**Kick-off: low-profile trolley jack**

Owners of lowered cars, and the small garages that look after them, can't get an ordinary jack under the sill. We want a hand-pumped hydraulic trolley jack for them, light enough to take to a track day. It sells in the middle of the market: cost matters, but buyers will pay something for low weight.

**What it must do**
- Lift 1,500 kg, with the load anywhere on the saddle, including its edge.
- Have its saddle no higher than 100 mm when lowered, and raise it to at least 320 mm.
- Keep the saddle level within 3 degrees all the way up.
- Need no more than 300 N on the handle at the rated load.
- Bring the empty saddle to full height in 12 strokes or fewer.
- Let the user pump and lower from the handle, standing, with the handle at any angle.
- Hold its height while axle stands are placed.
- Refuse to lift more than 125% of the rating, at any height.
- Roll freely under load, since the car must not be dragged sideways.

**Limits**
- Mass: 14.3 kg or less, with handle.
- Packed for the boot, no piece longer than 650 mm.
- Use on damp, oily concrete.

**Making it**
We expect to sell 4,000 a year. The maker is a metalworking firm that builds hydraulic garage equipment. Its drills reach no deeper than 14 diameters, so plan the oil passages for that.

Please come back with a layout, the main sizes and a verdict on each point above. If something can't be met, I want to see by how much.

# The design

## What 1,500 kg asks of a low jack

The load is 14.7 kN. It is worst with the saddle down, when the lifting lever lies nearly flat, and with the car on the saddle's front edge, which tries to tip it.

A vertical ram under the saddle would be simplest. But 220 mm of travel inside 100 mm of height needs at least three telescoping stages, before any base or saddle. So the ram lies flat and swings an arm.

The arm measures 267 mm between pivots. It starts 61 mm below its shaft and swings 65 degrees, which raises the saddle 271 mm, from 88 to 359 mm. A 230 mm arm with the same start and swing would reach 324 mm, only 4 mm over the target.

The saddle's front edge stays behind the front roller's axle, so the jack can't tip forward.

## Ram, crank and frame

The ram pushes a link block forward. Two connecting plates run back from it to the arm, 72 mm from the shaft, and pull. Lowered, the arm's reach is 260 mm and the crank's effective lever 63 mm, so the ram needs 14.7 × 4.1 = 60 kN. At the top it needs 43 kN. The crank pins stay within 8 mm of the ram's axis, so the 105 mm plates push the ram little sideways.

A 35 mm bore gives 60,250 / 962 = 63 MPa, or 626 bar. The cylinder's wall is 3.5 mm and sees about 350 MPa at the bore, so it is hardened 42CrMo4.

The side plates close this force loop: the arm shaft pulls them forward and the valve block pushes back, with 30 kN in each plate. They are 8 mm aluminium 6061-T6, about 1.0 kg each. Steel plates 5 mm thick would weigh about 1.8 kg each, and mass is tight.

## Keeping the saddle level

A saddle fixed to the arm would tilt 65 degrees. Two levelling links beside the arm make a parallelogram with it, so only pin play remains: about 0.9 mm in all over a 25 mm spacing, or 2 degrees.

With the load on the front edge, the links are compressed by 14.7 × 46 / 25 = 27 kN, or 13.5 kN each. A steel link 24 × 8 mm buckles at 30 kN. At 6 mm thick it would buckle at under 13 kN.

## An arm that is open underneath

The arm carries 14.7 × 0.26 = 3.8 kN·m at its shaft. It is a pressed channel of 4 mm S355, 94 mm wide, with its web cut away at the front so that the saddle base can sink between the flanks. Bars are welded along the lower edges. Inner cheeks support each crank pin on the second side of its connecting plate. The pivot and crank holes are reamed after welding, because welding would pull them out of line.

## Few strokes or a light handle

Full lift needs 962 × 77 mm, or 74 mL of oil. The handle drives a roller on a 24 mm lever, which gives a pump stroke of 23.6 mm.

One pump that does the job in 12 strokes needs an 18.3 mm plunger. At 626 bar that takes 16.4 kN, and 16.4 kN × 24 / 1,000 = 394 N at the hand. A single 12 mm plunger is light, but needs 28 strokes.

So there are two, of 12 and 16 mm. Empty, both deliver, and the saddle is up in 10 strokes. Under load the large one spills to the reservoir at about 45 bar. The small one then takes 7.1 kN, the spilling one 0.9 kN and the pump springs 0.5 kN: 8.5 kN × 24 / 1,000 = 204 N, before friction.

## Lowering from the same handle

Twisting the handle turns a square driver, a universal joint and a threaded stem that holds a ball on its seat. The joint's centre lies on the yoke's pivot axis, so the twist gets through at any handle angle. One turn opens the valve by 1 mm, up to a stop pin. Return springs bring the empty ram home.

The handle is 1,037 mm long when joined, so it splits into two halves joined by a spring button. A thumb screw in the yoke runs in a groove of the handle: the handle can turn but not come out.

## Oil passages within 14 diameters

All valves sit in one aluminium block between the side plates. Each pump's suction and delivery balls are stacked in one vertical bore, and every passage is straight and drilled from outside. The tightest is 3 mm wide and 41 mm deep, 13.7 diameters.

A 1.5 mm relief orifice at the bottom of its bore would lie 25 diameters down, so it is drilled in a small steel seat that is pressed in. The release valve has its own steel body, which can be replaced when its seat wears. The reservoir is a tube round the cylinder.

## Processes at 4,000 a year

- **Plates, links and cheeks** are laser cut, with pivot holes reamed. Screw holes are drilled.
- **Arm and saddle base** are pressed from laser-cut blanks, so their bends are rounded.
- **The yoke** is gravity die cast in A356, with 2 degrees of draft and a cored socket.
- **The saddle** is drop forged in C45 with 5 degrees of draft, and its stub is turned.
- **The valve block** is a slice of extrusion, which brings the sloping pump face with it.
- **Ram, plungers and the linkage's pins** are turned and ground. Ram and plungers are hard chromed against wear.
- **Bought:** castors, balls, seals, screws, circlips, thumb screw, snap button and filler plug.

## Order of assembly

The hydraulic unit is built first, filled and bled. The arm is welded, reamed and coated, then gets link block, saddle and links. The ram joins the link block with a split pin. Both side plates close round unit, arm, yoke, tie rods and roller. The relief valves are set last, under load.

## Check against the brief

The model doesn't yet have the changes called for below: it still shows the S355 arm, the old crank angle, the 25 mm ram, and the old pins and castors.

- **1,500 kg anywhere on the saddle:** missed so far, as the arm is too weak for its proof load. I estimate about 300 MPa along the arm's edges, against 355 MPa yield, with local yielding possible at pin holes and weld roots. First samples get a 150% proof load, which would bend this arm for good: 300 × 1.5 = 450 MPa. Before release, the arm and its bars must be S700MC, with 700 MPa yield; that needs wider bends, and holes and welds worked out anew. With the load on the front edge, three pins are too weak as well: the link pin makes 13.5 kN × 20 mm / 395 mm³ = 684 MPa, the saddle pin 16.8 kN × 14 mm / 395 mm³ = 595 MPa and the arm shaft 44.8 kN × 22 mm / 1,323 mm³ = 745 MPa, so at 150% all three pass their 750 MPa yield. The link and saddle pins must grow to about 20 mm, and the shaft to a size still to be worked out.
- **Height:** met, 88 mm lowered and 359 mm raised.
- **Saddle within 3 degrees:** met, about 2 degrees from play.
- **300 N on the handle:** met by calculation. I expect about 230 N with friction, to be tested.
- **12 strokes:** met, 10.
- **Pump and lower from the handle at any angle:** met. Over its 60 degree swing the joint bends 45 degrees at most, and a hand 1,000 mm from the pivot stays at least 620 mm above the floor.
- **Holding height:** to be tested. It depends on how well the balls seat.
- **125% overload limit:** missed near the top. Set to open at about 765 bar, which with friction lifts 110% from the lowest height, the valve allows 110 × 4.10 / 2.93 = 154% near full lift, where the arm needs less pressure. With such a load on the saddle's rear edge and off to one side, the nearer castor could also pass its 700 kg rating. A fixed pressure limit can't follow the arm, so before release the crank must stand nearer to square with it, at an angle still to be worked out that lets the ram force per load vary by no more than 125 / 110 = 1.136 times. That will push the ram harder sideways, near full lift with about 55 × 15 / 105 = 7.9 kN, as the crank pins then stand some 15 mm off its axis. With some 108 mm of the ram out of the top nut, bending and thrust then make 556 + 112 = 668 MPa. C45, with 430 MPa yield, would bend, so the ram is hardened 42CrMo4, with 750 MPa. At 125% load its 25 mm would still bend, at 668 × 1.25 = 835 MPa. So the ram must also grow to about 28 mm, where even the 150% proof load makes (396 + 89) × 1.5 = 728 MPa. That adds about 0.1 kg and changes the top nut's bore and seal. As 728 MPa is only 3% under yield, on an estimated offset, the diameter must be worked out with the angle, and the limit tested at every height, because friction varies.
- **Rolling under load:** to be tested. At full lift each castor takes about 260 kg with the load in the middle of the saddle, and 340 kg with it on the rear edge. A load that is also off to one side puts more on the nearer castor, at worst the whole rear load of 2 × 340 = 680 kg. Castors 18 mm wide and rated for 400 kg would fall 280 kg short, so these are 32 mm wide and rated for 700 kg. A 125% load could still put 680 × 1.25 = 850 kg on one, so stronger castors must be found. The side plates' rear ends must be worked out, and then tested, for the twist from one castor loaded with 680 kg and swung outward: 6.7 kN × 61 mm = 0.41 kN·m.
- **14.3 kg:** missed. I estimate 15.8 kg, before the thicker pins and stronger castors. The steel linkage, the large ram and the wide castors cost the weight, and I keep them for strength. Would you take at least 1.5 kg too much, or rather a lower rating?
- **650 mm packed:** met. The body is about 545 mm long and the longer handle half 547 mm.
- **Damp, oily floors:** to be tested. Outer steel is plated, painted, blackened or chromed, and the pad is oil-proof rubber.
- **14-diameter drilling:** met.
- **Mid-market cost:** not costed. Parts and assembly must be priced at 4,000 a year before release.

design.py (build123d, millimetres) builds the pieces and their assembly, and ends with product, the parts list, where each made piece names the folder of its shop programs. Its other words: bodies: what moves as one, the first standing still; joins: how the copies of a body hold; joints: a tree, each at 0 in the pose drawn; holds_by: the pair that keeps a setting, or hand, or load; flexible: thin and springy; stops: copies that meet at the end of a range; loops: pins that close a linkage; followers: pushed along until they touch; springs: their two ends; order: each copy with the way it comes from, and how far; show: about six seconds of the product at work; set: formed after fitting; along: threaded on before the wire is fixed; beside: lies by the product; carries: the load of its use; yearly: how many are made in a year; spec: the ratings, loads, sizes and flows of such a product; tolerances: datums, sizes and fits that matter, by piece. Part 1 of 3:

FILE: design.py
"""Low-profile hydraulic trolley jack, 1.5 tonne, lowered, with its two handle halves beside it."""
import math

from build123d import *


SIDES = (-1, 1)
UP = (Align.CENTER, Align.CENTER, Align.MIN)
DOWN = (Align.CENTER, Align.CENTER, Align.MAX)
COARSE = {6: 1, 8: 1.25, 10: 1.5, 16: 2}  # thread pitches
POINT = math.tan(math.radians(31))  # depth of a 118 degree drill point over its radius
PLAY = 0.1  # of a pin in a reamed hole
CLIPS = {12: (11.5, 1), 16: (15.2, 1), 22: (21, 1.2)}  # DIN 471: groove and ring thickness for a shaft
CLIP_END, CLIP_WELL = 2.8, 3  # of a pin, from the start of its circlip groove; depth of a counterbore that sinks the clip
CORD, CORD_GROOVE, CORD_DEPTH = 1.8, 2.4, 1.45  # O-rings on plungers and release valve
RING, RING_GROOVE, RING_DEPTH = 2.5, 3.3, 2  # O-rings on ram and reservoir


def polar(radius, degrees):
    return Vector(radius, 0).rotate(Axis.Z, degrees)


# Frame. Places on the side plate are (x, z); x = 0 is the front axle.
INSIDE, PLATE_T = 59, 8  # middle to a plate's inner face; thickness
OUTSIDE = INSIDE + PLATE_T
PLATE_NOSE, PLATE_TAIL, PLATE_HEEL, PLATE_FLOOR, PLATE_NOTCH = -11, 505, 466, 10, 53
PLATE_BACK = [(PLATE_NOSE, 53), (185, 92), (318, 138), (PLATE_TAIL, 145)]
AXLE, SHAFT, LINK_PIVOT, YOKE_PIVOT = Vector(0, 19), Vector(326, 113), Vector(299, 81), Vector(486, 123)
TIE_RODS = [Vector(148, 25), Vector(461, 133.5)]
BLOCK_SCREWS = [(435, 74), (427, 50.5), (438, 27)]
TIE_D, STOP_D, STOP_BORE, STOP_L = 10, 15, 9.94, 15
SPIGOT_D, SPIGOT_L = 12, PLATE_T - 0.5  # of the pivot studs in the plates
SCREW_L, TAP_DEPTH, BLOCK_SCREW_L, BLOCK_TAP, M10_HOLE = 20, 17, 25, 19.5, 10.5  # frame screws and their holes
CARRY_HOLE, CARRY_SINK = 6.6, 13.6
ROLLER_D, ROLLER_WALL, ROLLER_L = 38, 2.5, 2 * INSIDE - 3
AXLE_D, BUSH_D, BUSH_L, BUSH_SINK = 16, 34, 13, 1.8
BUSH_OUT, BUSH_BORE = BUSH_D + 0.06, AXLE_D + 0.2  # pressed into the roller, running on the axle
CARRY_AT, CARRY_TILT, CARRY_SPAN, CARRY_REACH, CARRY_D, CARRY_BEND = Vector(258, 43), 4, 148, 41, 14, 22
CARRY_SCREWS = [CARRY_AT + polar(s * CARRY_SPAN / 2, -CARRY_TILT) for s in SIDES]
BRACKET_W, BRACKET_REACH, BRACKET_H, BRACKET_TOE, BRACKET_SCREWS, BRACKET_TAP = 32, 56, 45, 18, (12, 36), 14
CASTOR_X, CASTOR_OUT, CASTOR_WELL, CASTOR_SINK, CASTOR_SWING = PLATE_TAIL - BRACKET_W / 2, 40, 24, 3, -128
WHEEL_D, WHEEL_W, CASTOR_TRAIL, CASTOR_HEAD, CASTOR_CUP, CASTOR_STEM = 40, 32, 17, 38, 7, 31

# Lifting linkage. Places on the arm are measured from its shaft, lowered.
FULL_LIFT, LIFT = 65, 67
ARM_TIP = Vector(-260, -61)
ARM_W, ARM_T, ARM_EDGE, ARM_CROWN, ARM_SLOPE, ARM_KINK, ARM_NOSE = 94, 4, 8, 21, 16.5, -208, 16
ARM_WINDOW, ARM_WINDOW_END, EAR_SLOPE = 67, -211, 5
ARM_WEB_END = 14  # behind the shaft; at full lift the web's edge clears the return springs
ARM_FLOOR = TIE_RODS[0].Y + TIE_D / 2 + 2.5 - SHAFT.Y  # lowered, it just clears the front tie rod
ARM_EYES = [(Vector(-45, -28), 28), (Vector(-145, -48), 22)]  # they lighten the flanks
CRANK_R, CRANK_ANGLE, CRANK_BOSS, CRANK_D, CRANK_HEAD, CRANK_HEAD_T, CRANK_TIGHT = 72, -60, 17, 22, 26, 1, 0.05
CRANK = polar(CRANK_R, CRANK_ANGLE)
CHEEK_Y, CHEEK_L, CHEEK_BOSS = 30, 115, 21
CONNECTOR_L, CONNECTOR_EYE, CONNECTOR_W, CONNECTOR_T, CONNECTOR_WELL = 105, 42, 22, 8, 32
STIFFENER_FROM, STIFFENER_TO, STIFFENER_H, STIFFENER_Y = -230, -95, 12, ARM_W / 2 - 1.5 * ARM_T
CONNECTOR_Y = (CHEEK_Y + ARM_W / 2) / 2
TUBE_D, SHAFT_D, JOURNAL_D = 32, 24, 20
SHAFT_END = OUTSIDE + 20
TUBE_END, TUBE_L, TUBE_RELIEF = INSIDE - 0.3, 31.5, 8  # one tube a side, relieved outside so that it bears under flank and cheek
LINK_Y, LINK_W, LINK_T, LINK_EYE, LINK_WELL = 48.5, 24, 8, 12, 20  # a link buckles at 30 kN; the rated load on the front lug gives it 13.5
PIN_D = 16
LINK_DROP = LINK_PIVOT - SHAFT
BASE_W, BASE_T, BASE_EDGE, BASE_TOP, BASE_FRONT, BASE_REAR, BASE_LIP, BASE_EYE = 66, 4, 8, 21, -46, 32, 14, 14.5
SADDLE_D, SADDLE_FLOOR, SADDLE_RIM, SADDLE_LUG, LUG_W, SADDLE_STUB, FORGE_DRAFT = 98, 6.5, 10.5, 14.5, 27, 18, 5
STUB_L, SADDLE_WASHER, SADDLE_WASHER_T = BASE_T + 0.2, 30, 2.5  # the washer is drawn tight on the stub, so that the saddle swivels
PAD_D, PAD_T, STUD_H, STUD_R = 87, 6.5, 2, 2.3
STUD_RINGS = [(0, 1), (10.5, 8), (19.5, 12), (28, 20), (37, 25)]  # radius, count

# Hydraulic unit
RAM_Z = 47.5
BORE, CYLINDER_D, FOOT_D, FOOT_L, FINE, FRONT_THREAD = 35, 42, 44, 22, 1.5, 16  # the cylinder's foot is threaded into the block
RAM_D, RAM_LIP, CUP_D, CUP_H, CUP_BACKUP, CUP_GROOVE, RAM_HEAD, RAM_TIP = 25, 3, 25, 6, 2, 9, 26, 12
TANK_D, TANK_BORE, TANK_SEAT, TANK_PLAY, TANK_GROOVE, FILLER_D, FILLER_AT = 56, 53, 9, 0.3, 2.5, 10, 24
NUT_D, NUT_NECK_D, NUT_AF = 48, 33, 36
NUT_GRIP, NUT_SLEEVE, NUT_NECK, NUT_SPIGOT, NUT_FLANGE, NUT_L, NUT_GROOVE = 16, 20, 35, 44, 48, 56, 47  # along the top nut
CROSSHEAD_X, CROSSHEAD_Z, RAM_PIN_X, RAM_PIN_D, RAM_PIN_L = 30, 25, 9, 3.2, 32  # the link block and its split pin
POST_Y, POST_D, POST_XS, POST_HEAD, POST_LS, POST_SUNK, RETURN_D, RETURN_WIRE = 17.5, 6, (-10, 22), 3.5, (35, 30), (10.5, 13), 22, 2.8  # front and rear


def trunnion_x(lift):
    """Where the link block stands at a lift angle."""
    crank = SHAFT + polar(CRANK_R, CRANK_ANGLE - lift)
    return crank.X - math.sqrt(CONNECTOR_L**2 - (crank.Y - RAM_Z) ** 2)


STROKE = trunnion_x(0) - trunnion_x(LIFT)
CYLINDER_L = round(RAM_HEAD + STROKE) - 1  # short of the top nut's floor: the nut clamps the reservoir, which stays the cylinder

# Valve block: measured from the middle of its front face
BLOCK_X, BLOCK_TOP, BLOCK_NOSE, BLOCK_BACK, BLOCK_BEAK, BLOCK_STEP = 390, 40.5, 33.5, 60, 87, 27
POCKET, COPPER_T, GALLERY_R, PASSAGE, INLET_D = 31, 2, 25.5, 3, 3.5
VALVE_X, CHECK_Y, RELIEF_Y, SPILL_Y, OUTLET_Z, FEED_UP = 41, 13, 27.5, 24, 9, 4
SUCTION_Z, DELIVERY_Z, NEST_Z, RELIEF_Z, ADJUSTER_Z = -10.5, 5, 3.5, 1.5, 24  # flat floors of the valve bores and the relief ball's nest; the adjuster's tip
SUCTION_BALL, DELIVERY_BALL, RELIEF_BALL, THROAT, CHAMBER, VALVE_BORE, NEST_D, ORIFICE = 5.5, 8, 3, 4.5, 6.5, 9, 4, 1.5
SEAT_D, SEAT_TIGHT, SEAT_L, SEAT_HEAD, SEAT_HEAD_T, SEAT_BORE = 4, 0.04, 8, 8, 3.5, 2  # the relief valves' steel seats
PLUG_L, PLUG_RING, HOLDER_T, HOLDER_DIMPLE, HOLDER_LIFT = 8, 1, 2, 0.6, 0.8
CHECK_PLUG_L, CHECK_PLUG_COLLAR, CHECK_PLUG_H, CHECK_PLUG_AF = 12, 3, 9, 10
SPOT_D, SPOT_DEPTH = 15, 2  # spot faces that seat and centre the copper rings of the M10x1 plugs
SPOT_Z = BLOCK_TOP - SPOT_DEPTH
SLOPE, SLOPE_GAP = 45, 59.5  # of pumps and release stem; from the yoke's pivot to the block's sloping face
# Release valve: depths are measured inward from the sloping face
PORT_D, PORT_LEAD, PORT_LAND, PORT_THREAD, PORT_TAP, PORT_FLOOR = 14, 15.4, 5, 12, 17, 21  # in the block
BODY_AF, BODY_TOP, BODY_SEAL, BODY_LAND, BODY_THREADED, BODY_NOSE = 19, -25, 1.2, 4.6, (6.2, 15), 10
STEM_D, STEM_MOUTH_D, STEM_LAND, STEM_THREAD, STEM_CORE, SEAT_AT, RELEASE_BALL = 10, 11, -10, 2, 7, 17, 6  # in the valve's body
STEM_OPEN, STEM_SPARE, STOP_PIN_D, STOP_PIN_OFF, STOP_PIN_AT = 1, 1.5, 2, 4.5, -22  # the stem's travel, and its reserve as the seat beds in
FORK_D, FORK_L, FORK_EAR, FORK_GAP, FORK_SLOT, FORK_R, CROSS, TRUNNION_PIN, DOWEL_D = 20, 19, 10, 12.3, 13, 4, 12, 7, 3  # universal joint
PUMP_Y, PUMP_OFF, PUMP_THREAD, PUMP_POCKET, PUMP_BORES = 20, 22, 22, 19, (12, 16)
HOUSING_SUNK, HOUSING_RING, HOUSING_HEX, HOUSING_TOP, HOUSING_AF, BARREL_D = 14, 1.5, 8.5, 35, 27, 20
PLUNGER_NECK, PLUNGER_PLAY, PLUNGER_SEAL, BACKUP_T, CAP_D, CAP_H, CAP_T = 12, 0.04, 9, 1.2, 31, 16, 1
SPRINGS = {"pump": (26.8, 2.8), "suction": (4.4, 0.3), "delivery": (7, 0.5), "overload": (8.2, 1.6), "bypass": (7, 0.8), "return": (RETURN_D, RETURN_WIRE)}  # outside, wire

# Yoke, measured from its pivot, and handle
SWING = 60  # degrees
YOKE_T, YOKE_W, YOKE_TOP_W, YOKE_H, YOKE_SHOULDER, YOKE_ARCH, YOKE_GAP, CAST_DRAFT = 35, 2 * INSIDE - 1.4, 46, 95, 28, 24, 73, 2
YOKE_WINDOW = [(21.5, 38), (46, 38), (21.5, 83)]
YOKE_TUBE, YOKE_COLLAR, COLLAR_H, SOCKET_D, SOCKET_FLOOR, YOKE_STUD = 46, 49, 7, 32.6, 29, 16
CAM_R, CAM_ANGLE, CAM_D, CAM_PIN, EAR_OUT, THUMB_X, THUMB_L = 24, -5, 20, 12, 46, 32.5, 20  # the pump roller
CAM = polar(CAM_R, CAM_ANGLE)
CAM_WELL = 20  # a hollow in each leg, in which a DIN 471 circlip is spread over the roller pin
HANDLE_D, LOWER_L, UPPER_L = 32, 530, 540
LOWER_BORE, LOWER_MOUTH, LOWER_SEAT, UPPER_BORE = 26, 28.5, 27, 24
TENON_D, TENON_L, TAPER_L, TAPER_BLEND, KNURL_L, BUTTON_Z, BUTTON_D = 28.3, 50, 16, 45, 234, 31, 8
FLANGE_L, GROOVE_D, GROOVE_L, SOCKET_COLLAR, SOCKET_SUNK, SQUARE = 6, 23, 9, 2, 20, 12
BUMPER_D, BUMPER_BORE, BUMPER_L, BUMPER_FROM = 42, 30, 324, 149
LOWER_AT, LOWER_TURN, UPPER_AT, UPPER_TURN = (-22, -154), -2.5, (-25, -196.5), -2.7


def plunger_top(swing):
    """Height of the plungers' ends over the block's sloping face at a handle angle."""
    return SLOPE_GAP + polar(CAM_R, CAM_ANGLE - swing).dot(polar(1, SLOPE)) - CAM_D / 2


def ball_rise(ball, edge):
    """From a ball's middle to a round edge that touches it."""
    return math.sqrt(ball**2 - edge**2) / 2


def ball_seat(ball, spring):
    """From a ball's middle to the end of the spring that stands on it."""
    outer, wire = SPRINGS[spring]
    return ball_rise(ball, outer - 2 * wire)


PUMP_STROKE = plunger_top(0) - plunger_top(SWING)
PLUNGER_L = plunger_top(SWING) + PUMP_POCKET  # the stroke ends on the pocket's floor
STEM_MOUTH = YOKE_PIVOT - polar(SLOPE_GAP, SLOPE) - Vector(BLOCK_X, RAM_Z)
PUMP_MOUTH = STEM_MOUTH + polar(PUMP_OFF, -SLOPE)
RAM_HOME = BLOCK_X + POCKET - COPPER_T  # the cylinder's rear end; the ram's heel stands on the pocket's floor
RAM_L = RAM_HOME - trunnion_x(0) - CROSSHEAD_X / 2
NUT_X = RAM_HOME - RAM_HEAD - STROKE + NUT_GRIP
TANK_X = BLOCK_X + TANK_SEAT
TANK_L = TANK_X - NUT_X + NUT_SPIGOT
NUT_SEAL = NUT_NECK + TANK_GROOVE
THUMB_Z = SOCKET_FLOOR + FLANGE_L + GROOVE_L / 2
SUCTION_AT = SUCTION_Z + ball_rise(SUCTION_BALL, THROAT)
DELIVERY_AT = DELIVERY_Z + ball_rise(DELIVERY_BALL, CHAMBER)
RELIEF_AT = NEST_Z + ball_rise(RELIEF_BALL, ORIFICE)
RELEASE_AT = SEAT_AT - ball_rise(RELEASE_BALL, PASSAGE)
HOLDER_AT = RELIEF_AT + RELIEF_BALL / 2 * math.hypot(1, POINT) - HOLDER_DIMPLE
SUCTION_SPRING_AT, DELIVERY_SPRING_AT = SUCTION_AT + ball_seat(SUCTION_BALL, "suction"), DELIVERY_AT + ball_seat(DELIVERY_BALL, "delivery")
CAP_AT = plunger_top(0) - CLIP_END
POST_FEET = [Vector(trunnion_x(0) + POST_XS[0], RAM_Z + CROSSHEAD_Z / 2 - POST_SUNK[0]), Vector(BLOCK_X + POST_XS[1], RAM_Z + BLOCK_NOSE - POST_SUNK[1])]
POSTS = [foot + Vector(0, length - POST_HEAD) for foot, length in zip(POST_FEET, POST_LS)]
RETURN_ENDS = [POSTS[0] + Vector((POST_D + RETURN_WIRE) / 2, 0), POSTS[1] - Vector((POST_D + RETURN_WIRE) / 2, 0)]
FITTED = {"pump": CAP_AT - CAP_T - HOUSING_HEX, "return": (RETURN_ENDS[1] - RETURN_ENDS[0]).length,
          "suction": DELIVERY_AT - ball_seat(DELIVERY_BALL, "suction") - SUCTION_SPRING_AT, "delivery": SPOT_Z + PLUG_RING - CHECK_PLUG_L - DELIVERY_SPRING_AT,
          "overload": ADJUSTER_Z - HOLDER_AT - HOLDER_T, "bypass": ADJUSTER_Z - HOLDER_AT - HOLDER_T}


def section(*corners):
    """Half section about Z through (diameter, z) corners."""
    with BuildSketch(Plane.XZ) as half:
        Polygon(*[(d / 2, z) for d, z in corners], align=None)
    return half.sketch


def stepped(z, *steps):
    """Half section of a shaft or bore that starts at z: (diameter, to z) for each step."""
    starts = [z] + [end for _, end in steps]
    return section((0, z), *[corner for (d, end), start in zip(steps, starts) for corner in ((d, start), (d, end))], (0, starts[-1]))


def rounded(*corners):
    """Outline through (u, v, radius) corners."""
    with BuildSketch() as outline:
        Polygon(*[c[:2] for c in corners], align=None)
        for u, v, radius in corners:
            if radius:
                fillet(outline.vertices().sort_by_distance((u, v, 0))[0], radius)
    return outline.sketch


def ends(part, which=(0, -1)):
    """Outer rims of the end faces of a turned piece."""
    return [part.edges().filter_by(GeomType.CIRCLE).group_by(Axis.Z)[i].sort_by(SortBy.RADIUS)[-1] for i in which]


def hole(at, along, d, depth, tap=0, tap_depth=0, point=POINT):
    """A drilled hole with its point, tapped at its mouth."""
    mouth = [(tap, 0), (tap, tap_depth), (d, tap_depth)] if tap else [(d, 0)]
    with BuildPart() as room:
        revolve(section((0, 0), *mouth, (d, depth), (0, depth + d / 2 * point)), Axis.Z)
    return Plane(at, z_dir=along).location * room.part


def screw_hole(size, depth=TAP_DEPTH):
    """Drill, its depth, tap and its depth for a coarse screw."""
    return round(size - COARSE[size] + 0.01, 1), depth + 2 * COARSE[size], size, depth


def clip_end(d, z):
    """Steps of a pin's end, with its circlip groove from z on."""
    return (CLIPS[d][0], z + CLIPS[d][1] + 0.1), (d - PLAY, z + CLIP_END)


def make_tube(outer, bore, length):
    with BuildPart() as tube:
        with BuildSketch():
            Circle(outer / 2)
            Circle(bore / 2, mode=Mode.SUBTRACT)
        extrude(amount=length)
    return tube.part


# ---- Frame
PLATE_HOLES = [(AXLE, M10_HOLE), (SHAFT, JOURNAL_D), (LINK_PIVOT, SPIGOT_D), (YOKE_PIVOT, SPIGOT_D), *[(p, 6.6) for p in TIE_RODS],
               *[(Vector(p), M10_HOLE) for p in BLOCK_SCREWS], *[(Vector(CASTOR_X, PLATE_NOTCH + h), 8.5) for h in BRACKET_SCREWS]]


def plate_inside(side):
    return Plane.XY.offset(PLATE_T) if side > 0 else Plane(origin=(0, 0, 0), z_dir=(0, 0, -1))


def make_side_plate(side=-1):
    nose, waist, crest, tail = PLATE_BACK
    lower = [(PLATE_TAIL, PLATE_NOTCH), (PLATE_HEEL, PLATE_NOTCH), (PLATE_HEEL, PLATE_FLOOR), (PLATE_NOSE, PLATE_FLOOR)]
    with BuildPart() as plate:
        with BuildSketch() as outline:
            with BuildLine():
                ThreePointArc(nose, waist, crest)
                Polyline(crest, tail, *lower, nose)
            make_face()
            for corner, radius in zip([nose, crest, tail, *lower], (38, 70, 14, 3, 34, 4, 9)):
                fillet(outline.vertices().sort_by_distance(corner)[0], radius)
            for at, d in PLATE_HOLES:
                with Locations(at):
                    Circle(d / 2, mode=Mode.SUBTRACT)
        extrude(amount=PLATE_T)
        with Locations(*[plate_inside(side).shift_origin(at + plate_inside(side).origin) for at in CARRY_SCREWS]):
            CounterSinkHole(CARRY_HOLE / 2, CARRY_SINK / 2, counter_sink_angle=90)
    return plate.part


def make_far_side_plate():
    return make_side_plate(1)


def make_cross_rod(d, screw):
    with BuildPart() as rod:
        Cylinder(d / 2, 2 * INSIDE)
        chamfer(ends(rod), 0.5)
        for s in SIDES:
            add(hole((0, 0, s * INSIDE), (0, 0, -s), *screw_hole(screw)), mode=Mode.SUBTRACT)
    return rod.part


def make_tie_rod():
    return make_cross_rod(TIE_D, 6)


def make_front_axle():
    return make_cross_rod(AXLE_D, 10)


def make_front_roller():
    seat = ROLLER_L / 2 - BUSH_SINK - BUSH_L
    with BuildPart() as roller:
        Cylinder(ROLLER_D / 2, ROLLER_L)
        chamfer(ends(roller), 0.5)
        revolve(stepped(-ROLLER_L / 2, (BUSH_D, -seat), (ROLLER_D - 2 * ROLLER_WALL, seat), (BUSH_D, ROLLER_L / 2)), Axis.Z, mode=Mode.SUBTRACT)
    return roller.part


def make_roller_bush():
    with BuildPart() as bush:
        lead = [(BUSH_OUT - 1.4, 0), (BUSH_OUT - 0.4, 0.5), (BUSH_OUT, 0.5)]  # the chamfer ends in a flat, for the punch
        revolve(section((BUSH_BORE, 0), *lead, *[(d, BUSH_L - z) for d, z in lead[::-1]], (BUSH_BORE, BUSH_L)), Axis.Z)
    return bush.part


def bracket_profile():
    return rounded((0, 0, 0), (BRACKET_REACH, 0, 1), (BRACKET_REACH, BRACKET_TOE, 1), (25, BRACKET_TOE, 12), (18, BRACKET_H, 8), (0, BRACKET_H, 0))


def make_castor_bracket():
    with BuildPart() as bracket:
        with BuildSketch(Plane.YZ):
            add(bracket_profile())
        extrude(amount=BRACKET_W / 2, both=True)
        with Locations((0, CASTOR_OUT, BRACKET_TOE - CASTOR_SINK)):
            Cylinder(CASTOR_WELL / 2, BRACKET_H, align=UP, mode=Mode.SUBTRACT)
            Hole(10.5 / 2)
        for h in BRACKET_SCREWS:
            add(hole((0, 0, h), (0, 1, 0), *screw_hole(8, BRACKET_TAP)), mode=Mode.SUBTRACT)
    return bracket.part


def make_carry_handle():  # the far plate has one too
    half = CARRY_SPAN / 2
    with BuildPart() as handle:
        with BuildLine(Plane.XZ):
            FilletPolyline((-half, 0), (-half, CARRY_REACH), (half, CARRY_REACH), (half, 0), radius=CARRY_BEND)
        with BuildSketch(Plane.XY.shift_origin((-half, 0, 0))):
            Circle(CARRY_D / 2)
        sweep()
        for s in SIDES:
            add(hole((s * half, 0, 0), (0, 0, 1), *screw_hole(6)), mode=Mode.SUBTRACT)
    return handle.part


def make_yoke_stop():
    with BuildPart() as stop:
        add(make_tube(STOP_D, STOP_BORE, STOP_L))
        chamfer(stop.edges().filter_by(GeomType.CIRCLE), 0.4)
    return stop.part

# ---- Lifting linkage
ARM_HOLES = [(Vector(), TUBE_D + 0.2), (ARM_TIP, PIN_D), (CRANK, CRANK_D), *ARM_EYES]

def arm_form(inset):
    """The solid that the arm is pressed over (inset by its thickness) or into."""
    crown, tail = ARM_CROWN - inset, -50
    peak = polar(crown / math.cos(math.radians(ARM_SLOPE - tail) / 2), 90 + (ARM_SLOPE + tail) / 2)
    kink = Vector(ARM_KINK, ARM_KINK * math.tan(math.radians(ARM_SLOPE)) + ARM_CROWN / math.cos(math.radians(ARM_SLOPE))) - polar(inset / math.cos(math.radians(ARM_SLOPE - EAR_SLOPE) / 2), 90 + (ARM_SLOPE + EAR_SLOPE) / 2)
    front, back = kink - polar(85 - inset, EAR_SLOPE), peak + polar(95 - 2 * inset, tail)
    with BuildPart() as form:
        with BuildSketch(Plane.XZ):
            add(rounded((front.X, ARM_FLOOR - 10, 0), (back.X, ARM_FLOOR - 10, 0), (back.X, back.Y, 0), (peak.X, peak.Y, crown), (kink.X, kink.Y, 80 + inset), (front.X, front.Y, 0)))
        extrude(amount=ARM_W / 2 - inset, both=True)
        ridges = form.edges().filter_by(lambda e: abs(e.center().Y) > 1 and front.X + 1 < e.center().X < back.X - 1 and e.center().Z > ARM_FLOOR)
        fillet(ridges, ARM_EDGE - inset)
    return form.part


def make_lift_arm():
    x, z = ARM_TIP.X, ARM_TIP.Y
    with BuildPart() as arm:
        add(arm_form(0))
        add(arm_form(ARM_T), mode=Mode.SUBTRACT)
        with BuildSketch(Plane.XZ):  # trimmed from the side: round ears, a belly at their root, deep flanks down to the crank pins
            add(rounded((x - ARM_NOSE, z - ARM_NOSE, ARM_NOSE - 1), (ARM_WINDOW_END, ARM_FLOOR - 5, 60), (TIE_RODS[0].X - SHAFT.X - TIE_D / 2, ARM_FLOOR, 40), (CRANK.X + 34, ARM_FLOOR - 4, CRANK_BOSS), (13, ARM_CROWN + 5, 0), (x, ARM_CROWN + 5, 0),
                        (x, z + 25, 0), (x - ARM_NOSE, z + 9, 4)))
        extrude(amount=ARM_W, both=True, mode=Mode.INTERSECT)
        with BuildSketch():  # the web is cut back for the saddle base, and behind the crown
            with Locations((ARM_WINDOW_END - 50, 0), (ARM_WEB_END + 50, 0)):
                RectangleRounded(100, ARM_WINDOW, 5)
        extrude(amount=ARM_W, both=True, mode=Mode.SUBTRACT)
        with BuildSketch(Plane.XZ):
            for at, d in ARM_HOLES:
                with Locations(at):
                    Circle(d / 2)
        extrude(amount=ARM_W, both=True, mode=Mode.SUBTRACT)
    return arm.part


TUBE_MOUTH = ((0, 0, 0), (0, 0, 1), SHAFT_D + 1, TUBE_RELIEF)


def make_pivot_tube():
    with BuildPart() as tube:
        add(make_tube(TUBE_D, SHAFT_D, TUBE_L))
        add(hole(*TUBE_MOUTH), mode=Mode.SUBTRACT)
    return tube.part


def make_arm_stiffener():  # welded along the lower edge of each flank
    with BuildPart() as bar:
        with Locations(((STIFFENER_FROM + STIFFENER_TO) / 2, 0, ARM_FLOOR)):
            Box(STIFFENER_TO - STIFFENER_FROM, ARM_T, STIFFENER_H, align=UP)
    return bar.part


def make_crank_cheek():  # welded on a mandrel through the crank holes, with a spacer in the gap
    under = polar(ARM_CROWN - ARM_T, 90 + ARM_SLOPE)
    boss = [CRANK + polar(CHEEK_BOSS, a) for a in (-117, -45, 33)]
    with BuildPart() as cheek:
        with BuildSketch() as outline:
            with BuildLine():
                Polyline(under - polar(12, ARM_SLOPE), under - polar(CHEEK_L, ARM_SLOPE), boss[0])
                ThreePointArc(*boss)
                Polyline(boss[-1], polar(TUBE_D / 2 + 4, 5), (0, 0), under - polar(12, ARM_SLOPE))
            make_face()
            Circle(TUBE_D / 2, mode=Mode.SUBTRACT)
            with Locations(CRANK):
                Circle(CRANK_D / 2, mode=Mode.SUBTRACT)
        extrude(amount=ARM_T / 2, both=True)
    return cheek.part


def make_arm_shaft():
    with BuildPart() as shaft:
        revolve(stepped(0, (SHAFT_D - 2 * PLAY, INSIDE), (JOURNAL_D - PLAY, INSIDE + SPIGOT_L), (16, SHAFT_END)), Axis.Z)
        chamfer(ends(shaft, [-1]), 1.5)
        mirror(about=Plane.XY)
    return shaft.part


def make_levelling_link():  # its circlips are sunk: outside at the front, inside at the rear
    with BuildPart() as link:
        with BuildSketch():
            with Locations((ARM_TIP.length / 2, 0)):
                SlotCenterToCenter(ARM_TIP.length, LINK_W)
        extrude(amount=LINK_T / 2, both=True)
        with Locations((0, 0, LINK_T / 2), Location((ARM_TIP.length, 0, -LINK_T / 2), (180, 0, 0))):
            CounterBoreHole(LINK_EYE / 2, LINK_WELL / 2, CLIP_WELL)
    return link.part


def make_connecting_plate():  # the trunnion's circlip is sunk in its front eye, to pass the arm's flank
    with BuildPart() as plate:
        with BuildSketch() as outline:
            Rectangle(CONNECTOR_L, CONNECTOR_W, align=(Align.MIN, Align.CENTER))
            with Locations((0, 0), (CONNECTOR_L, 0)):
                Circle(CONNECTOR_EYE / 2)
            fillet(outline.vertices().filter_by(lambda v: abs(v.Y) > 1), CONNECTOR_W)
        extrude(amount=CONNECTOR_T / 2, both=True)
        with Locations((0, 0, CONNECTOR_T / 2)):
            CounterBoreHole(CRANK_D / 2, CONNECTOR_WELL / 2, CLIP_WELL)
        with Locations((CONNECTOR_L, 0)):
            Hole(CRANK_D / 2)
    return plate.part


def make_pivot_stud(*steps):
    """A stud that an M8 screw draws into the side plate; z = 0 is the plate's inner face."""
    with BuildPart() as stud:
        revolve(stepped(-SPIGOT_L, (SPIGOT_D - PLAY, 0), *steps), Axis.Z)
        chamfer(ends(stud), 0.3)
        add(hole((0, 0, -SPIGOT_L), (0, 0, 1), *screw_hole(8, 12)), mode=Mode.SUBTRACT)
    return stud.part


def make_link_stud():
    neck = INSIDE - LINK_Y - CLIP_WELL
    return make_pivot_stud((20, INSIDE - LINK_Y - LINK_T - 0.3), (LINK_EYE - PLAY, neck), *clip_end(LINK_EYE, neck))


def make_yoke_stud():
    neck = INSIDE - YOKE_GAP / 2 + 0.3
    return make_pivot_stud((YOKE_STUD - PLAY, neck), (20, neck + 2))


def make_clip_pin(d, half, *middle):
    """A pin with a circlip groove at each end, half from its middle."""
    with BuildPart() as pin:
        revolve(stepped(0, *middle, (d - PLAY, half), *clip_end(d, half)), Axis.Z)
        chamfer(ends(pin, [-1]), 0.3)
        mirror(about=Plane.XY)
    return pin.part


def make_saddle_pin():
    return make_clip_pin(PIN_D, ARM_W / 2 + 0.3)


def make_link_pin():
    return make_clip_pin(LINK_EYE, LINK_Y + LINK_T - CLIP_WELL + 0.2, (PIN_D - PLAY, LINK_Y - 0.2))


def make_crank_pin():  # tight in the cheek, so that only the connecting plate turns on it
    neck = ARM_W / 2 - CHEEK_Y + 0.2
    with BuildPart() as pin:
        revolve(stepped(-CRANK_HEAD_T, (CRANK_HEAD, 0), (CRANK_D + CRANK_TIGHT, ARM_T), (CRANK_D - PLAY, neck), *clip_end(CRANK_D, neck)), Axis.Z)
        chamfer(ends(pin), 0.3)
    return pin.part


def base_form(inset):
    """The solid that the saddle base is pressed over (inset by its thickness) or into."""
    with BuildPart() as form:
        with BuildSketch(Plane.XY.offset(BASE_TOP - inset)):
            with Locations(((BASE_FRONT + BASE_REAR) / 2, 0)):
                RectangleRounded(BASE_REAR - BASE_FRONT - 2 * inset, BASE_W - 2 * inset, BASE_EDGE - inset)
        extrude(amount=-75)
        fillet(form.faces().sort_by(Axis.Z)[-1].edges(), BASE_EDGE - 0.5 - inset)
    return form.part


def make_saddle_base():
    lip, front, rear, foot = BASE_TOP - BASE_LIP, BASE_FRONT + BASE_EDGE + 0.5, BASE_REAR - BASE_EDGE - 0.5, LINK_DROP.Y - 13
    toe = LINK_DROP.X - BASE_EYE
    with BuildPart() as base:
        add(base_form(0))
        add(base_form(BASE_T), mode=Mode.SUBTRACT)
        with BuildSketch(Plane.XZ):  # short lips front and rear, deep cheeks at the sides
            add(rounded((BASE_FRONT - 5, 30, 0), (BASE_FRONT - 5, lip, 0), (front, lip, 1.5), (front, LINK_DROP.Y + 16, 10), (toe, LINK_DROP.Y + 8, 10), (toe, foot, 11),
                        (LINK_DROP.X + 11, foot, 12), (rear, -8, 10), (rear, lip, 1.5), (BASE_REAR + 5, lip, 0), (BASE_REAR + 5, 30, 0)))
            with Locations((0, 0), LINK_DROP):
                Circle(PIN_D / 2, mode=Mode.SUBTRACT)
        extrude(amount=BASE_W, both=True, mode=Mode.INTERSECT)
        with Locations((0, 0, BASE_TOP)):
            Hole((SADDLE_STUB + 0.2) / 2, BASE_T)
    return base.part


def saddle_dish():
    """The saddle as forged, without its stub."""
    lean = math.tan(math.radians(FORGE_DRAFT))
    inner, outer = PAD_D / 2, SADDLE_D / 2
    with BuildPart() as dish:
        with BuildSketch(Plane.XZ):
            add(rounded((0, 0, 0), (outer - 12, 0, 10), (outer - 3 * lean, SADDLE_FLOOR - 3, 3), (outer, SADDLE_FLOOR, 0), (outer - (SADDLE_LUG - SADDLE_FLOOR) * lean, SADDLE_LUG, 1.5),
                        (inner + (SADDLE_LUG - SADDLE_FLOOR) * lean, SADDLE_LUG, 1.5), (inner, SADDLE_FLOOR, 1), (0, SADDLE_FLOOR, 0)))
        revolve(axis=Axis.Z)
        with BuildSketch(Plane.XY.offset(SADDLE_RIM)):  # the rim is low between its four lugs
            with GridLocations(outer + LUG_W, outer + LUG_W, 2, 2):
                Rectangle(outer, outer)
        extrude(amount=SADDLE_LUG, taper=-10, mode=Mode.SUBTRACT)
    return dish.part


def make_saddle():
    with BuildPart() as saddle:
        add(saddle_dish())
        Cylinder((SADDLE_STUB - PLAY) / 2, STUB_L, align=DOWN)  # tapped for the screw that holds it down
        Hole(10 / 2)
    return saddle.part


def make_saddle_pad():
    with BuildPart() as pad:
        Cylinder(PAD_D / 2 + 0.9, PAD_T, align=UP)
        fillet(pad.edges().filter_by(GeomType.CIRCLE), 0.8)
        for radius, count in STUD_RINGS:
            with Locations((0, 0, PAD_T + STUD_H - STUD_R)), PolarLocations(radius, count, 52):
                Sphere(STUD_R)
    return pad.part


CROSSHEAD_HOLES = [((CROSSHEAD_X / 2, 0, 0), (-1, 0, 0), RAM_TIP + PLAY, RAM_TIP + 1), ((RAM_PIN_X, 0, CROSSHEAD_Z / 2), (0, 0, -1), RAM_PIN_D, CROSSHEAD_Z + 1),
                   *[((POST_XS[0], s * POST_Y, CROSSHEAD_Z / 2), (0, 0, -1), POST_D, POST_SUNK[0]) for s in SIDES]]
TRUNNION_NECK = CONNECTOR_Y + CONNECTOR_T / 2 - CLIP_WELL + 0.1


def make_link_block():
    with BuildPart() as block:
        Box(CROSSHEAD_X, 2 * CONNECTOR_Y - CONNECTOR_T - 0.6, CROSSHEAD_Z)
        add(make_clip_pin(CRANK_D, TRUNNION_NECK), rotation=(90, 0, 0))
        add([hole(*h) for h in CROSSHEAD_HOLES], mode=Mode.SUBTRACT)
    return block.part


# ---- Hydraulic unit
def on_slope(mouth, y, depth=0, up=0):
    p = mouth - polar(depth, SLOPE) + polar(up, SLOPE + 90)
    return p.X, y, p.Y


def block_profile():
    edge = STEM_MOUTH.X + STEM_MOUTH.Y  # x + z on the sloping face
    return [(0, -BLOCK_NOSE), (BLOCK_BACK, -BLOCK_NOSE), (BLOCK_BACK, edge - 2 * BLOCK_BEAK + BLOCK_BACK), (BLOCK_BEAK, edge - BLOCK_BEAK), (edge - BLOCK_TOP, BLOCK_TOP),
            (BLOCK_STEP, BLOCK_TOP), (BLOCK_STEP, BLOCK_NOSE), (0, BLOCK_NOSE)]


INWARD, PLUMB, AFT = (-math.cos(math.radians(SLOPE)), 0, -math.sin(math.radians(SLOPE))), (0, 0, -1), (1, 0, 0)
INLET_Z = -math.sqrt(GALLERY_R**2 - CHECK_Y**2)
FEEDS = [on_slope(PUMP_MOUTH, y, PUMP_POCKET, up) for y, up in ((CHECK_Y, FEED_UP), (RELIEF_Y, 0))]  # they start in the pump pocket's floor
RELIEF_FEED_Z = FEEDS[1][2] - (FEEDS[1][0] - VALVE_X)
SIDE_HOLES = [((x - BLOCK_X, s * INSIDE, z - RAM_Z), (0, -s, 0), *screw_hole(10, BLOCK_TAP)) for s in SIDES for x, z in BLOCK_SCREWS]
# Flat-bottomed bores from the spot faces: y, drill, floor, depth of the M10x1 thread. A check ball's seat is a square edge in one of their floors,
# coined by striking its ball once the block is deburred and flushed; the coined band isn't drawn
VALVE_BORES = [(CHECK_Y, VALVE_BORE, DELIVERY_Z, CHECK_PLUG_L + 1.5), (RELIEF_Y, VALVE_BORE, RELIEF_Z, SPOT_Z - ADJUSTER_Z + 3), (CHECK_Y, CHAMBER, SUCTION_Z, 0)]
PLUG_YS = [s * y for y in (CHECK_Y, RELIEF_Y) for s in SIDES]
SEAT_HOLES = [((VALVE_X, s * RELIEF_Y, RELIEF_Z), PLUMB, SEAT_D, RELIEF_Z - RELIEF_FEED_Z) for s in SIDES]  # reamed for the relief seats
OIL_WAYS = [
    (on_slope(STEM_MOUTH, 0), INWARD, PORT_D, PORT_LAND),  # land for the release valve's O-ring
    (on_slope(STEM_MOUTH, 0, PORT_FLOOR), INWARD, PASSAGE, 14),  # from the cylinder to the release valve
    ((TANK_SEAT, 0, GALLERY_R), AFT, PASSAGE, VALVE_X - TANK_SEAT),  # and on to the reservoir
    *[way for s in SIDES for way in [
        ((VALVE_X, s * CHECK_Y, SUCTION_Z), PLUMB, THROAT, SUCTION_Z - INLET_Z),  # under the suction ball
        ((TANK_SEAT, s * CHECK_Y, INLET_Z), AFT, INLET_D, VALVE_X - TANK_SEAT + 1),  # from the reservoir
        ((POCKET, s * CHECK_Y, OUTLET_Z), AFT, PASSAGE, VALVE_X - POCKET),  # to the cylinder
        ((TANK_SEAT, s * SPILL_Y, math.sqrt(GALLERY_R**2 - SPILL_Y**2)), AFT, PASSAGE, VALVE_X - TANK_SEAT),  # the relief valve's spill
        *[((x, s * y, z), INWARD, PASSAGE, (x - VALVE_X) * math.sqrt(2) + 0.5) for x, y, z in FEEDS],  # from the pump
        ((POST_XS[1], s * POST_Y, BLOCK_NOSE), PLUMB, POST_D, POST_SUNK[1])]]]


def make_valve_block():
    with BuildPart() as block:
        with BuildSketch(Plane.XZ):
            Polygon(*block_profile(), align=None)
        extrude(amount=INSIDE, both=True)
        with Locations(*[(0, s * INSIDE, 0) for s in SIDES]):  # the front corners carry nothing
            Box(2 * BLOCK_STEP, 2 * (INSIDE - BLOCK_NOSE), 3 * BLOCK_TOP, mode=Mode.SUBTRACT)
        with Locations(Plane(on_slope(STEM_MOUTH, 0), z_dir=INWARD)):  # lead-in for the release valve's O-ring
            Cone(PORT_LEAD / 2, 0, PORT_LEAD / 2, align=UP, mode=Mode.SUBTRACT)
        add(hole(on_slope(STEM_MOUTH, 0), INWARD, PORT_THREAD - 1, PORT_FLOOR, PORT_THREAD, PORT_TAP, point=0), mode=Mode.SUBTRACT)
        seat = stepped(0, (TANK_D + TANK_PLAY, TANK_GROOVE), (TANK_D + 2 * RING_DEPTH, TANK_GROOVE + RING_GROOVE), (TANK_D + TANK_PLAY, TANK_SEAT), (FOOT_D, POCKET - 3), (FOOT_D + 0.5, POCKET))
        add(revolve(seat, Axis.Z, mode=Mode.PRIVATE), rotation=(0, 90, 0), mode=Mode.SUBTRACT)
        with Locations(*[(VALVE_X, y, SPOT_Z) for y in PLUG_YS]):
            Cylinder(SPOT_D / 2, SPOT_DEPTH, align=UP, mode=Mode.SUBTRACT)
        for y, d, floor, tapped in VALVE_BORES:
            add([hole((VALVE_X, s * y, SPOT_Z), PLUMB, d, SPOT_Z - floor, 10 if tapped else 0, tapped, point=0) for s in SIDES], mode=Mode.SUBTRACT)
        pocket = revolve(stepped(0, (PUMP_THREAD, HOUSING_SUNK + 2.5), (PUMP_THREAD - FINE, PUMP_POCKET)), Axis.Z, mode=Mode.PRIVATE)
        with Locations(*[Plane(on_slope(PUMP_MOUTH, s * PUMP_Y), z_dir=INWARD) for s in SIDES]):
            add(pocket, mode=Mode.SUBTRACT)
        for h in SIDE_HOLES + SEAT_HOLES + OIL_WAYS:
            add(hole(*h), mode=Mode.SUBTRACT)
    return block.part


CUP_HEEL = RAM_LIP + CUP_GROOVE - CUP_BACKUP
# The U-cup's lip uncovers the bypass just past full lift. It is fine enough for the cup to bridge, and honing rounds its mouth
BYPASS_Z = trunnion_x(0) - trunnion_x(FULL_LIFT) + CUP_HEEL - CUP_H + 1.4
BYPASS = [((CYLINDER_D / 2, 0, BYPASS_Z), (-1, 0, 0), 2, 1.6), ((CYLINDER_D / 2 - 2, 0, BYPASS_Z), (-1, 0, 0), 0.4, 2)]
FILLER = ((TANK_D / 2, 0, FILLER_AT), (-1, 0, 0), FILLER_D, 3)


def make_cylinder():
    with BuildPart() as cylinder:
        revolve(stepped(0, (FOOT_D, FOOT_L), (CYLINDER_D, CYLINDER_L)), Axis.Z)
        chamfer(ends(cylinder), 1)
        revolve(section((0, 0), (BORE, 0), (BORE, CYLINDER_L - 3), (BORE + 2, CYLINDER_L), (0, CYLINDER_L)), Axis.Z, mode=Mode.SUBTRACT)  # with a lead-in for the U-cup
        for h in BYPASS:
            add(hole(*h), mode=Mode.SUBTRACT)
    return cylinder.part


def make_reservoir():
    with BuildPart() as tank:
        add(make_tube(TANK_D, TANK_BORE, TANK_L))
        rims = tank.edges().filter_by(GeomType.CIRCLE).group_by(Axis.Z)
        chamfer([rims[0].sort_by(SortBy.RADIUS)[-1], rims[-1].sort_by(SortBy.RADIUS)[0]], 0.5)  # lead-ins for its O-rings
        add(hole(*FILLER), mode=Mode.SUBTRACT)
    return tank.part


# They join the ram's rod side to the reservoir, above and below, at whatever angle the nut comes tight
NUT_VENTS = [((*tuple(polar(NUT_D / 2, a))[:2], NUT_GRIP + 0.5), tuple(polar(-1, a)), PASSAGE, (NUT_D - RAM_D) / 2 + 1) for a in (45, 135, 225, 315)]


def make_top_nut():  # its neck gives room for oil
    spigot = TANK_BORE - TANK_PLAY
    with BuildPart() as nut:
        revolve(stepped(0, (NUT_D, NUT_SLEEVE), (NUT_NECK_D, NUT_NECK), (spigot, NUT_SEAL), (TANK_BORE - 2 * RING_DEPTH, NUT_SEAL + RING_GROOVE), (spigot, NUT_SPIGOT), (TANK_D, NUT_FLANGE)), Axis.Z)
        chamfer(ends(nut), 0.5)
        with BuildSketch(Plane.XY.offset(NUT_FLANGE)):
            RegularPolygon(NUT_AF / 2, 6, major_radius=False)
        extrude(amount=NUT_L - NUT_FLANGE)
        revolve(stepped(0, (CYLINDER_D, NUT_GRIP - 4), (CYLINDER_D + 0.5, NUT_GRIP), (RAM_D + 0.06, NUT_GROOVE), (RAM_D + 2 * RING_DEPTH, NUT_GROOVE + RING_GROOVE), (RAM_D + 0.06, NUT_L)), Axis.Z, mode=Mode.SUBTRACT)
        add([hole(*h) for h in NUT_VENTS], mode=Mode.SUBTRACT)
    return nut.part


RAM_PIN_Z = RAM_L + CROSSHEAD_X / 2 - RAM_PIN_X

def make_ram():
    with BuildPart() as ram:
        revolve(stepped(-COPPER_T, (CUP_D + 1, RAM_LIP), (CUP_D, RAM_LIP + CUP_GROOVE), (BORE - 0.08, RAM_HEAD), (RAM_D, RAM_L), (RAM_TIP, RAM_L + RAM_TIP)), Axis.Z)
        chamfer(ends(ram) + [ram.edges().filter_by(GeomType.CIRCLE).filter_by_position(Axis.Z, RAM_L - 0.1, RAM_L + 0.1).sort_by(SortBy.RADIUS)[-1]], 1)
        with Locations((0, 0, RAM_PIN_Z)):
            Cylinder(RAM_PIN_D / 2, RAM_D, rotation=(0, 90, 0), mode=Mode.SUBTRACT)
    return ram.part


def make_pump_housing(bore):
    with BuildPart() as housing:
        revolve(stepped(-HOUSING_SUNK, (PUMP_THREAD, HOUSING_RING - 3), (PUMP_THREAD - 2.2, HOUSING_RING), (BARREL_D, HOUSING_TOP)), Axis.Z)
        chamfer(ends(housing), 1)
        with BuildSketch(Plane.XY.offset(HOUSING_RING)):
            RegularPolygon(HOUSING_AF / 2, 6, major_radius=False)
        extrude(amount=HOUSING_HEX - HOUSING_RING)
        revolve(section((0, -HOUSING_SUNK), (bore, -HOUSING_SUNK), (bore, HOUSING_TOP - 2), (bore + 1.4, HOUSING_TOP), (0, HOUSING_TOP)), Axis.Z, mode=Mode.SUBTRACT)
    return housing.part


def make_plunger(bore):
    d, tip, neck = bore - PLUNGER_PLAY, PLUNGER_NECK - PLUNGER_PLAY, PLUNGER_L - CLIP_END
    with BuildPart() as plunger:
        revolve(stepped(0, (d, PLUNGER_SEAL), (bore - 2 * CORD_DEPTH, PLUNGER_SEAL + CORD_GROOVE + BACKUP_T), (d, neck - CAP_T - 0.2), (tip, neck), clip_end(PLUNGER_NECK, neck)[0], (tip, PLUNGER_L)), Axis.Z)
        chamfer(ends(plunger), 0.3)
    return plunger.part


def cap_form(inset):
    with BuildPart() as form:
        with Locations((0, 0, -inset)):
            Cylinder(CAP_D / 2 - inset, CAP_H + 5, align=DOWN)
        fillet(ends(form, [-1]), 3 - inset)
    return form.part


def make_spring_cap():  # spring holder and dust cover in one
    with BuildPart() as cap:
        add(cap_form(0))
        add(cap_form(CAP_T), mode=Mode.SUBTRACT)
        split(bisect_by=Plane.XY.offset(-CAP_H))
        Hole((PLUNGER_NECK + PLAY) / 2)
    return cap.part


def make_spring(kind):
    outer, wire = SPRINGS[kind]
    return make_tube(outer, outer - 2 * wire, FITTED[kind])


def make_relief_seat():  # pressed into the block up to its head; the ball lies in its nest, on the orifice
    nest = NEST_Z - RELIEF_Z
    with BuildPart() as seat:
        revolve(stepped(-SEAT_L, (SEAT_D + SEAT_TIGHT, 0), (SEAT_HEAD, SEAT_HEAD_T)), Axis.Z)
        chamfer(ends(seat, [0]), 0.4)
        revolve(stepped(-SEAT_L, (ORIFICE, nest), (NEST_D, SEAT_HEAD_T)), Axis.Z, mode=Mode.SUBTRACT)
        add(hole((0, 0, -SEAT_L), (0, 0, 1), SEAT_BORE, SEAT_L - 1), mode=Mode.SUBTRACT)
    return seat.part


def make_ball_holder():  # its stem guides the spring and meets the adjuster before the ball can leave its nest
    top = ADJUSTER_Z - HOLDER_AT - HOLDER_LIFT
    with BuildPart() as holder:
        revolve(section((0, HOLDER_DIMPLE), (2 * HOLDER_DIMPLE / POINT, 0), (8, 0), (8, HOLDER_T), (4.6, HOLDER_T), (4.6, top), (0, top)), Axis.Z)
    return holder.part


def make_check_plug():  # holds the full pressure, which a catalogue's plug doesn't
    with BuildPart() as plug:
        revolve(stepped(-CHECK_PLUG_L, (10, -2), (8.5, 0), (14, CHECK_PLUG_COLLAR)), Axis.Z)
        chamfer(ends(plug, [0]), 0.6)
        with BuildSketch(Plane.XY.offset(CHECK_PLUG_COLLAR)):
            RegularPolygon(CHECK_PLUG_AF / 2, 6, major_radius=False)
        extrude(amount=CHECK_PLUG_H - CHECK_PLUG_COLLAR)
    return plug.part


def fork(eye):
    """One fork of the universal joint: its pin lies along Y, its shank goes along +Z."""
    with BuildPart() as part:
        with Locations((0, 0, -FORK_EAR / 2)):
            Cylinder(FORK_D / 2, FORK_L + FORK_EAR / 2, align=UP)
        with BuildSketch(Plane.XZ):
            add(rounded((-FORK_EAR / 2, -FORK_EAR / 2, FORK_R), (FORK_EAR / 2, -FORK_EAR / 2, FORK_R), (FORK_EAR / 2, FORK_SLOT, FORK_R), (FORK_D, FORK_SLOT, 0), (FORK_D, FORK_L, 0),
                        (-FORK_D, FORK_L, 0), (-FORK_D, FORK_SLOT, 0), (-FORK_EAR / 2, FORK_SLOT, FORK_R)))
            Circle(eye / 2, mode=Mode.SUBTRACT)
        extrude(amount=FORK_D, both=True, mode=Mode.INTERSECT)
        Box(FORK_D, FORK_GAP, 2 * FORK_SLOT, mode=Mode.SUBTRACT)
    return part.part


BODY_END = PORT_FLOOR - PLUG_RING
BODY_HOLES = [((0, BODY_NOSE / 2, SEAT_AT - 1), (0, -1, 0), 1.5, BODY_NOSE + 1), ((STOP_PIN_OFF, BODY_AF / 2, STOP_PIN_AT), (0, -1, 0), STOP_PIN_D, BODY_AF + 1)]


def make_release_body():  # a renewable steel seat and thread for the release stem; its nose seals on a copper ring
    land, (start, end) = PORT_D - 0.15, BODY_THREADED
    with BuildPart() as body:
        revolve(stepped(-1, (land, BODY_SEAL), (PORT_D - 2 * CORD_DEPTH, BODY_SEAL + CORD_GROOVE), (land, BODY_LAND), (PORT_THREAD - 1.5, start), (PORT_THREAD, end), (BODY_NOSE, BODY_END)), Axis.Z)
        with BuildSketch(Plane.XY.offset(-1)):
            RegularPolygon(BODY_AF / 2, 6, major_radius=False)
        extrude(amount=BODY_TOP + 1)
        revolve(section((0, BODY_TOP), (STEM_MOUTH_D, BODY_TOP), (STEM_MOUTH_D, STOP_PIN_AT + 1.5), (STEM_D, STOP_PIN_AT + 3), (STEM_D, STEM_LAND), (0, STEM_LAND)), Axis.Z, mode=Mode.SUBTRACT)
        revolve(stepped(STEM_LAND, (8, STEM_THREAD), (STEM_CORE, SEAT_AT), (PASSAGE, BODY_END)), Axis.Z, mode=Mode.SUBTRACT)
        add([hole(*h) for h in BODY_HOLES], mode=Mode.SUBTRACT)
    return body.part


STEM_SHANK, STEM_SEAL = SLOPE_GAP + BODY_TOP - STEM_SPARE - 1, SLOPE_GAP + STOP_PIN_AT + 5
STEM_WAIST, STEM_WAIST_D = [SLOPE_GAP + STOP_PIN_AT + s * (STOP_PIN_D / 2 + room) for s, room in ((-1, STEM_SPARE), (1, STEM_OPEN))], 2 * STOP_PIN_OFF - STOP_PIN_D - 0.4
STEM_THREADED = (SLOPE_GAP + STEM_LAND + 0.5, SLOPE_GAP + STEM_THREAD - 2.5)


def make_release_stem():  # its flat tip presses the release ball on its seat; the stop pin lies in its waist
    land, (start, end) = STEM_D - 0.12, STEM_THREADED
    with BuildPart() as stem:
        add(fork(TRUNNION_PIN))
        revolve(stepped(FORK_L, (STEM_D + 2, STEM_SHANK), (land, STEM_WAIST[0]), (STEM_WAIST_D, STEM_WAIST[1]), (land, STEM_SEAL), (STEM_D - 2 * CORD_DEPTH, STEM_SEAL + CORD_GROOVE),
                        (land, start - 2.5), (6.5, start), (8, end), (RELEASE_BALL, SLOPE_GAP + RELEASE_AT - RELEASE_BALL / 2)), Axis.Z)
    return stem.part


def make_joint_cross():
    with BuildPart() as cross:
        Box(CROSS, CROSS, CROSS)
        for d, turn in ((TRUNNION_PIN, (90, 0, 0)), (DOWEL_D, (0, 90, 0))):
            Cylinder(d / 2, CROSS, rotation=turn, mode=Mode.SUBTRACT)
    return cross.part


def make_joint_pin():  # the grooved pin goes through it and locks it in the cross
    with BuildPart() as pin:
        Cylinder((TRUNNION_PIN - PLAY) / 2, FORK_D - 1)
        chamfer(ends(pin), 0.3)
        Cylinder(DOWEL_D / 2, TRUNNION_PIN, rotation=(0, 90, 0), mode=Mode.SUBTRACT)
    return pin.part


DRIVER_L = SOCKET_FLOOR + 18


def make_square_driver():
    with BuildPart() as driver:
        add(fork(DOWEL_D + 2 * PLAY))
        with Locations((0, 0, FORK_L)):
            Cylinder(FORK_D / 2, DRIVER_L - FORK_L, align=UP)
        chamfer(ends(driver, [-1]), 1.5)
        with BuildSketch(Plane.XY.offset(SOCKET_FLOOR - 1)):  # four flats for the handle's socket
            Circle(FORK_D)
            Rectangle(SQUARE, SQUARE, mode=Mode.SUBTRACT)
        extrude(amount=DRIVER_L, mode=Mode.SUBTRACT)
    return driver.part


# ---- Yoke and handle
def yoke_casting():
    """Parted on its middle plane, x = 0."""
    half, top, leg, foot = YOKE_W / 2, YOKE_TOP_W / 2, YOKE_GAP / 2, -YOKE_T
    with BuildPart() as body:  # seen from the side: slab with round feet, tube and collar
        with BuildSketch(Plane.XZ):
            Circle(YOKE_T / 2)
            Rectangle(YOKE_T, YOKE_H + 1, align=(Align.CENTER, Align.MIN))
            with Locations(CAM):
                Circle(CAM_WELL / 2, mode=Mode.SUBTRACT)
        extrude(amount=YOKE_W, both=True)
        revolve(section((0, YOKE_ARCH - 1), (YOKE_TUBE, YOKE_ARCH - 1), (YOKE_TUBE, YOKE_H - COLLAR_H - 1), (YOKE_COLLAR, YOKE_H - COLLAR_H), (YOKE_COLLAR, YOKE_H + 1), (0, YOKE_H + 1)), Axis.Z)
    with BuildPart() as ears:
        with BuildSketch(Plane.XZ):
            Circle(YOKE_T / 2 - 0.5)
            with Locations(CAM):
                Circle(CAM_PIN)
            make_hull()
        extrude(amount=YOKE_W, both=True)
        with BuildSketch(Plane.YZ):
            Rectangle(2 * EAR_OUT + 1, YOKE_H)
        extrude(amount=2 * CAM_R, taper=CAST_DRAFT, mode=Mode.INTERSECT)
    with BuildPart() as yoke:
        with BuildSketch(Plane.YZ):
            add(rounded((-half, foot, 0), (half, foot, 0), (half, YOKE_SHOULDER, 6), (top, YOKE_H, 2), (-top, YOKE_H, 2), (-half, YOKE_SHOULDER, 6)))
        extrude(amount=40, taper=CAST_DRAFT)
        mirror(about=Plane.YZ)
        add(body.part, mode=Mode.INTERSECT)
        add(ears.part)
        with BuildPart(mode=Mode.SUBTRACT):  # arch and windows
            with BuildSketch(Plane.YZ):
                add(rounded((-leg, foot, 0), (leg, foot, 0), (leg, YOKE_ARCH, 10), (-leg, YOKE_ARCH, 10)))
                for s in SIDES:
                    add(rounded(*[(s * y, z, 2.5) for y, z in YOKE_WINDOW[::s]]))
            extrude(amount=40, taper=-CAST_DRAFT)
            mirror(about=Plane.YZ)
        with BuildSketch(Plane.YZ.shift_origin((0, 0, THUMB_Z))):  # boss for the thumb screw
            Circle(9)
        extrude(amount=THUMB_X, taper=CAST_DRAFT)
        fillet(yoke.edges(Select.NEW), 2)
    return yoke.part
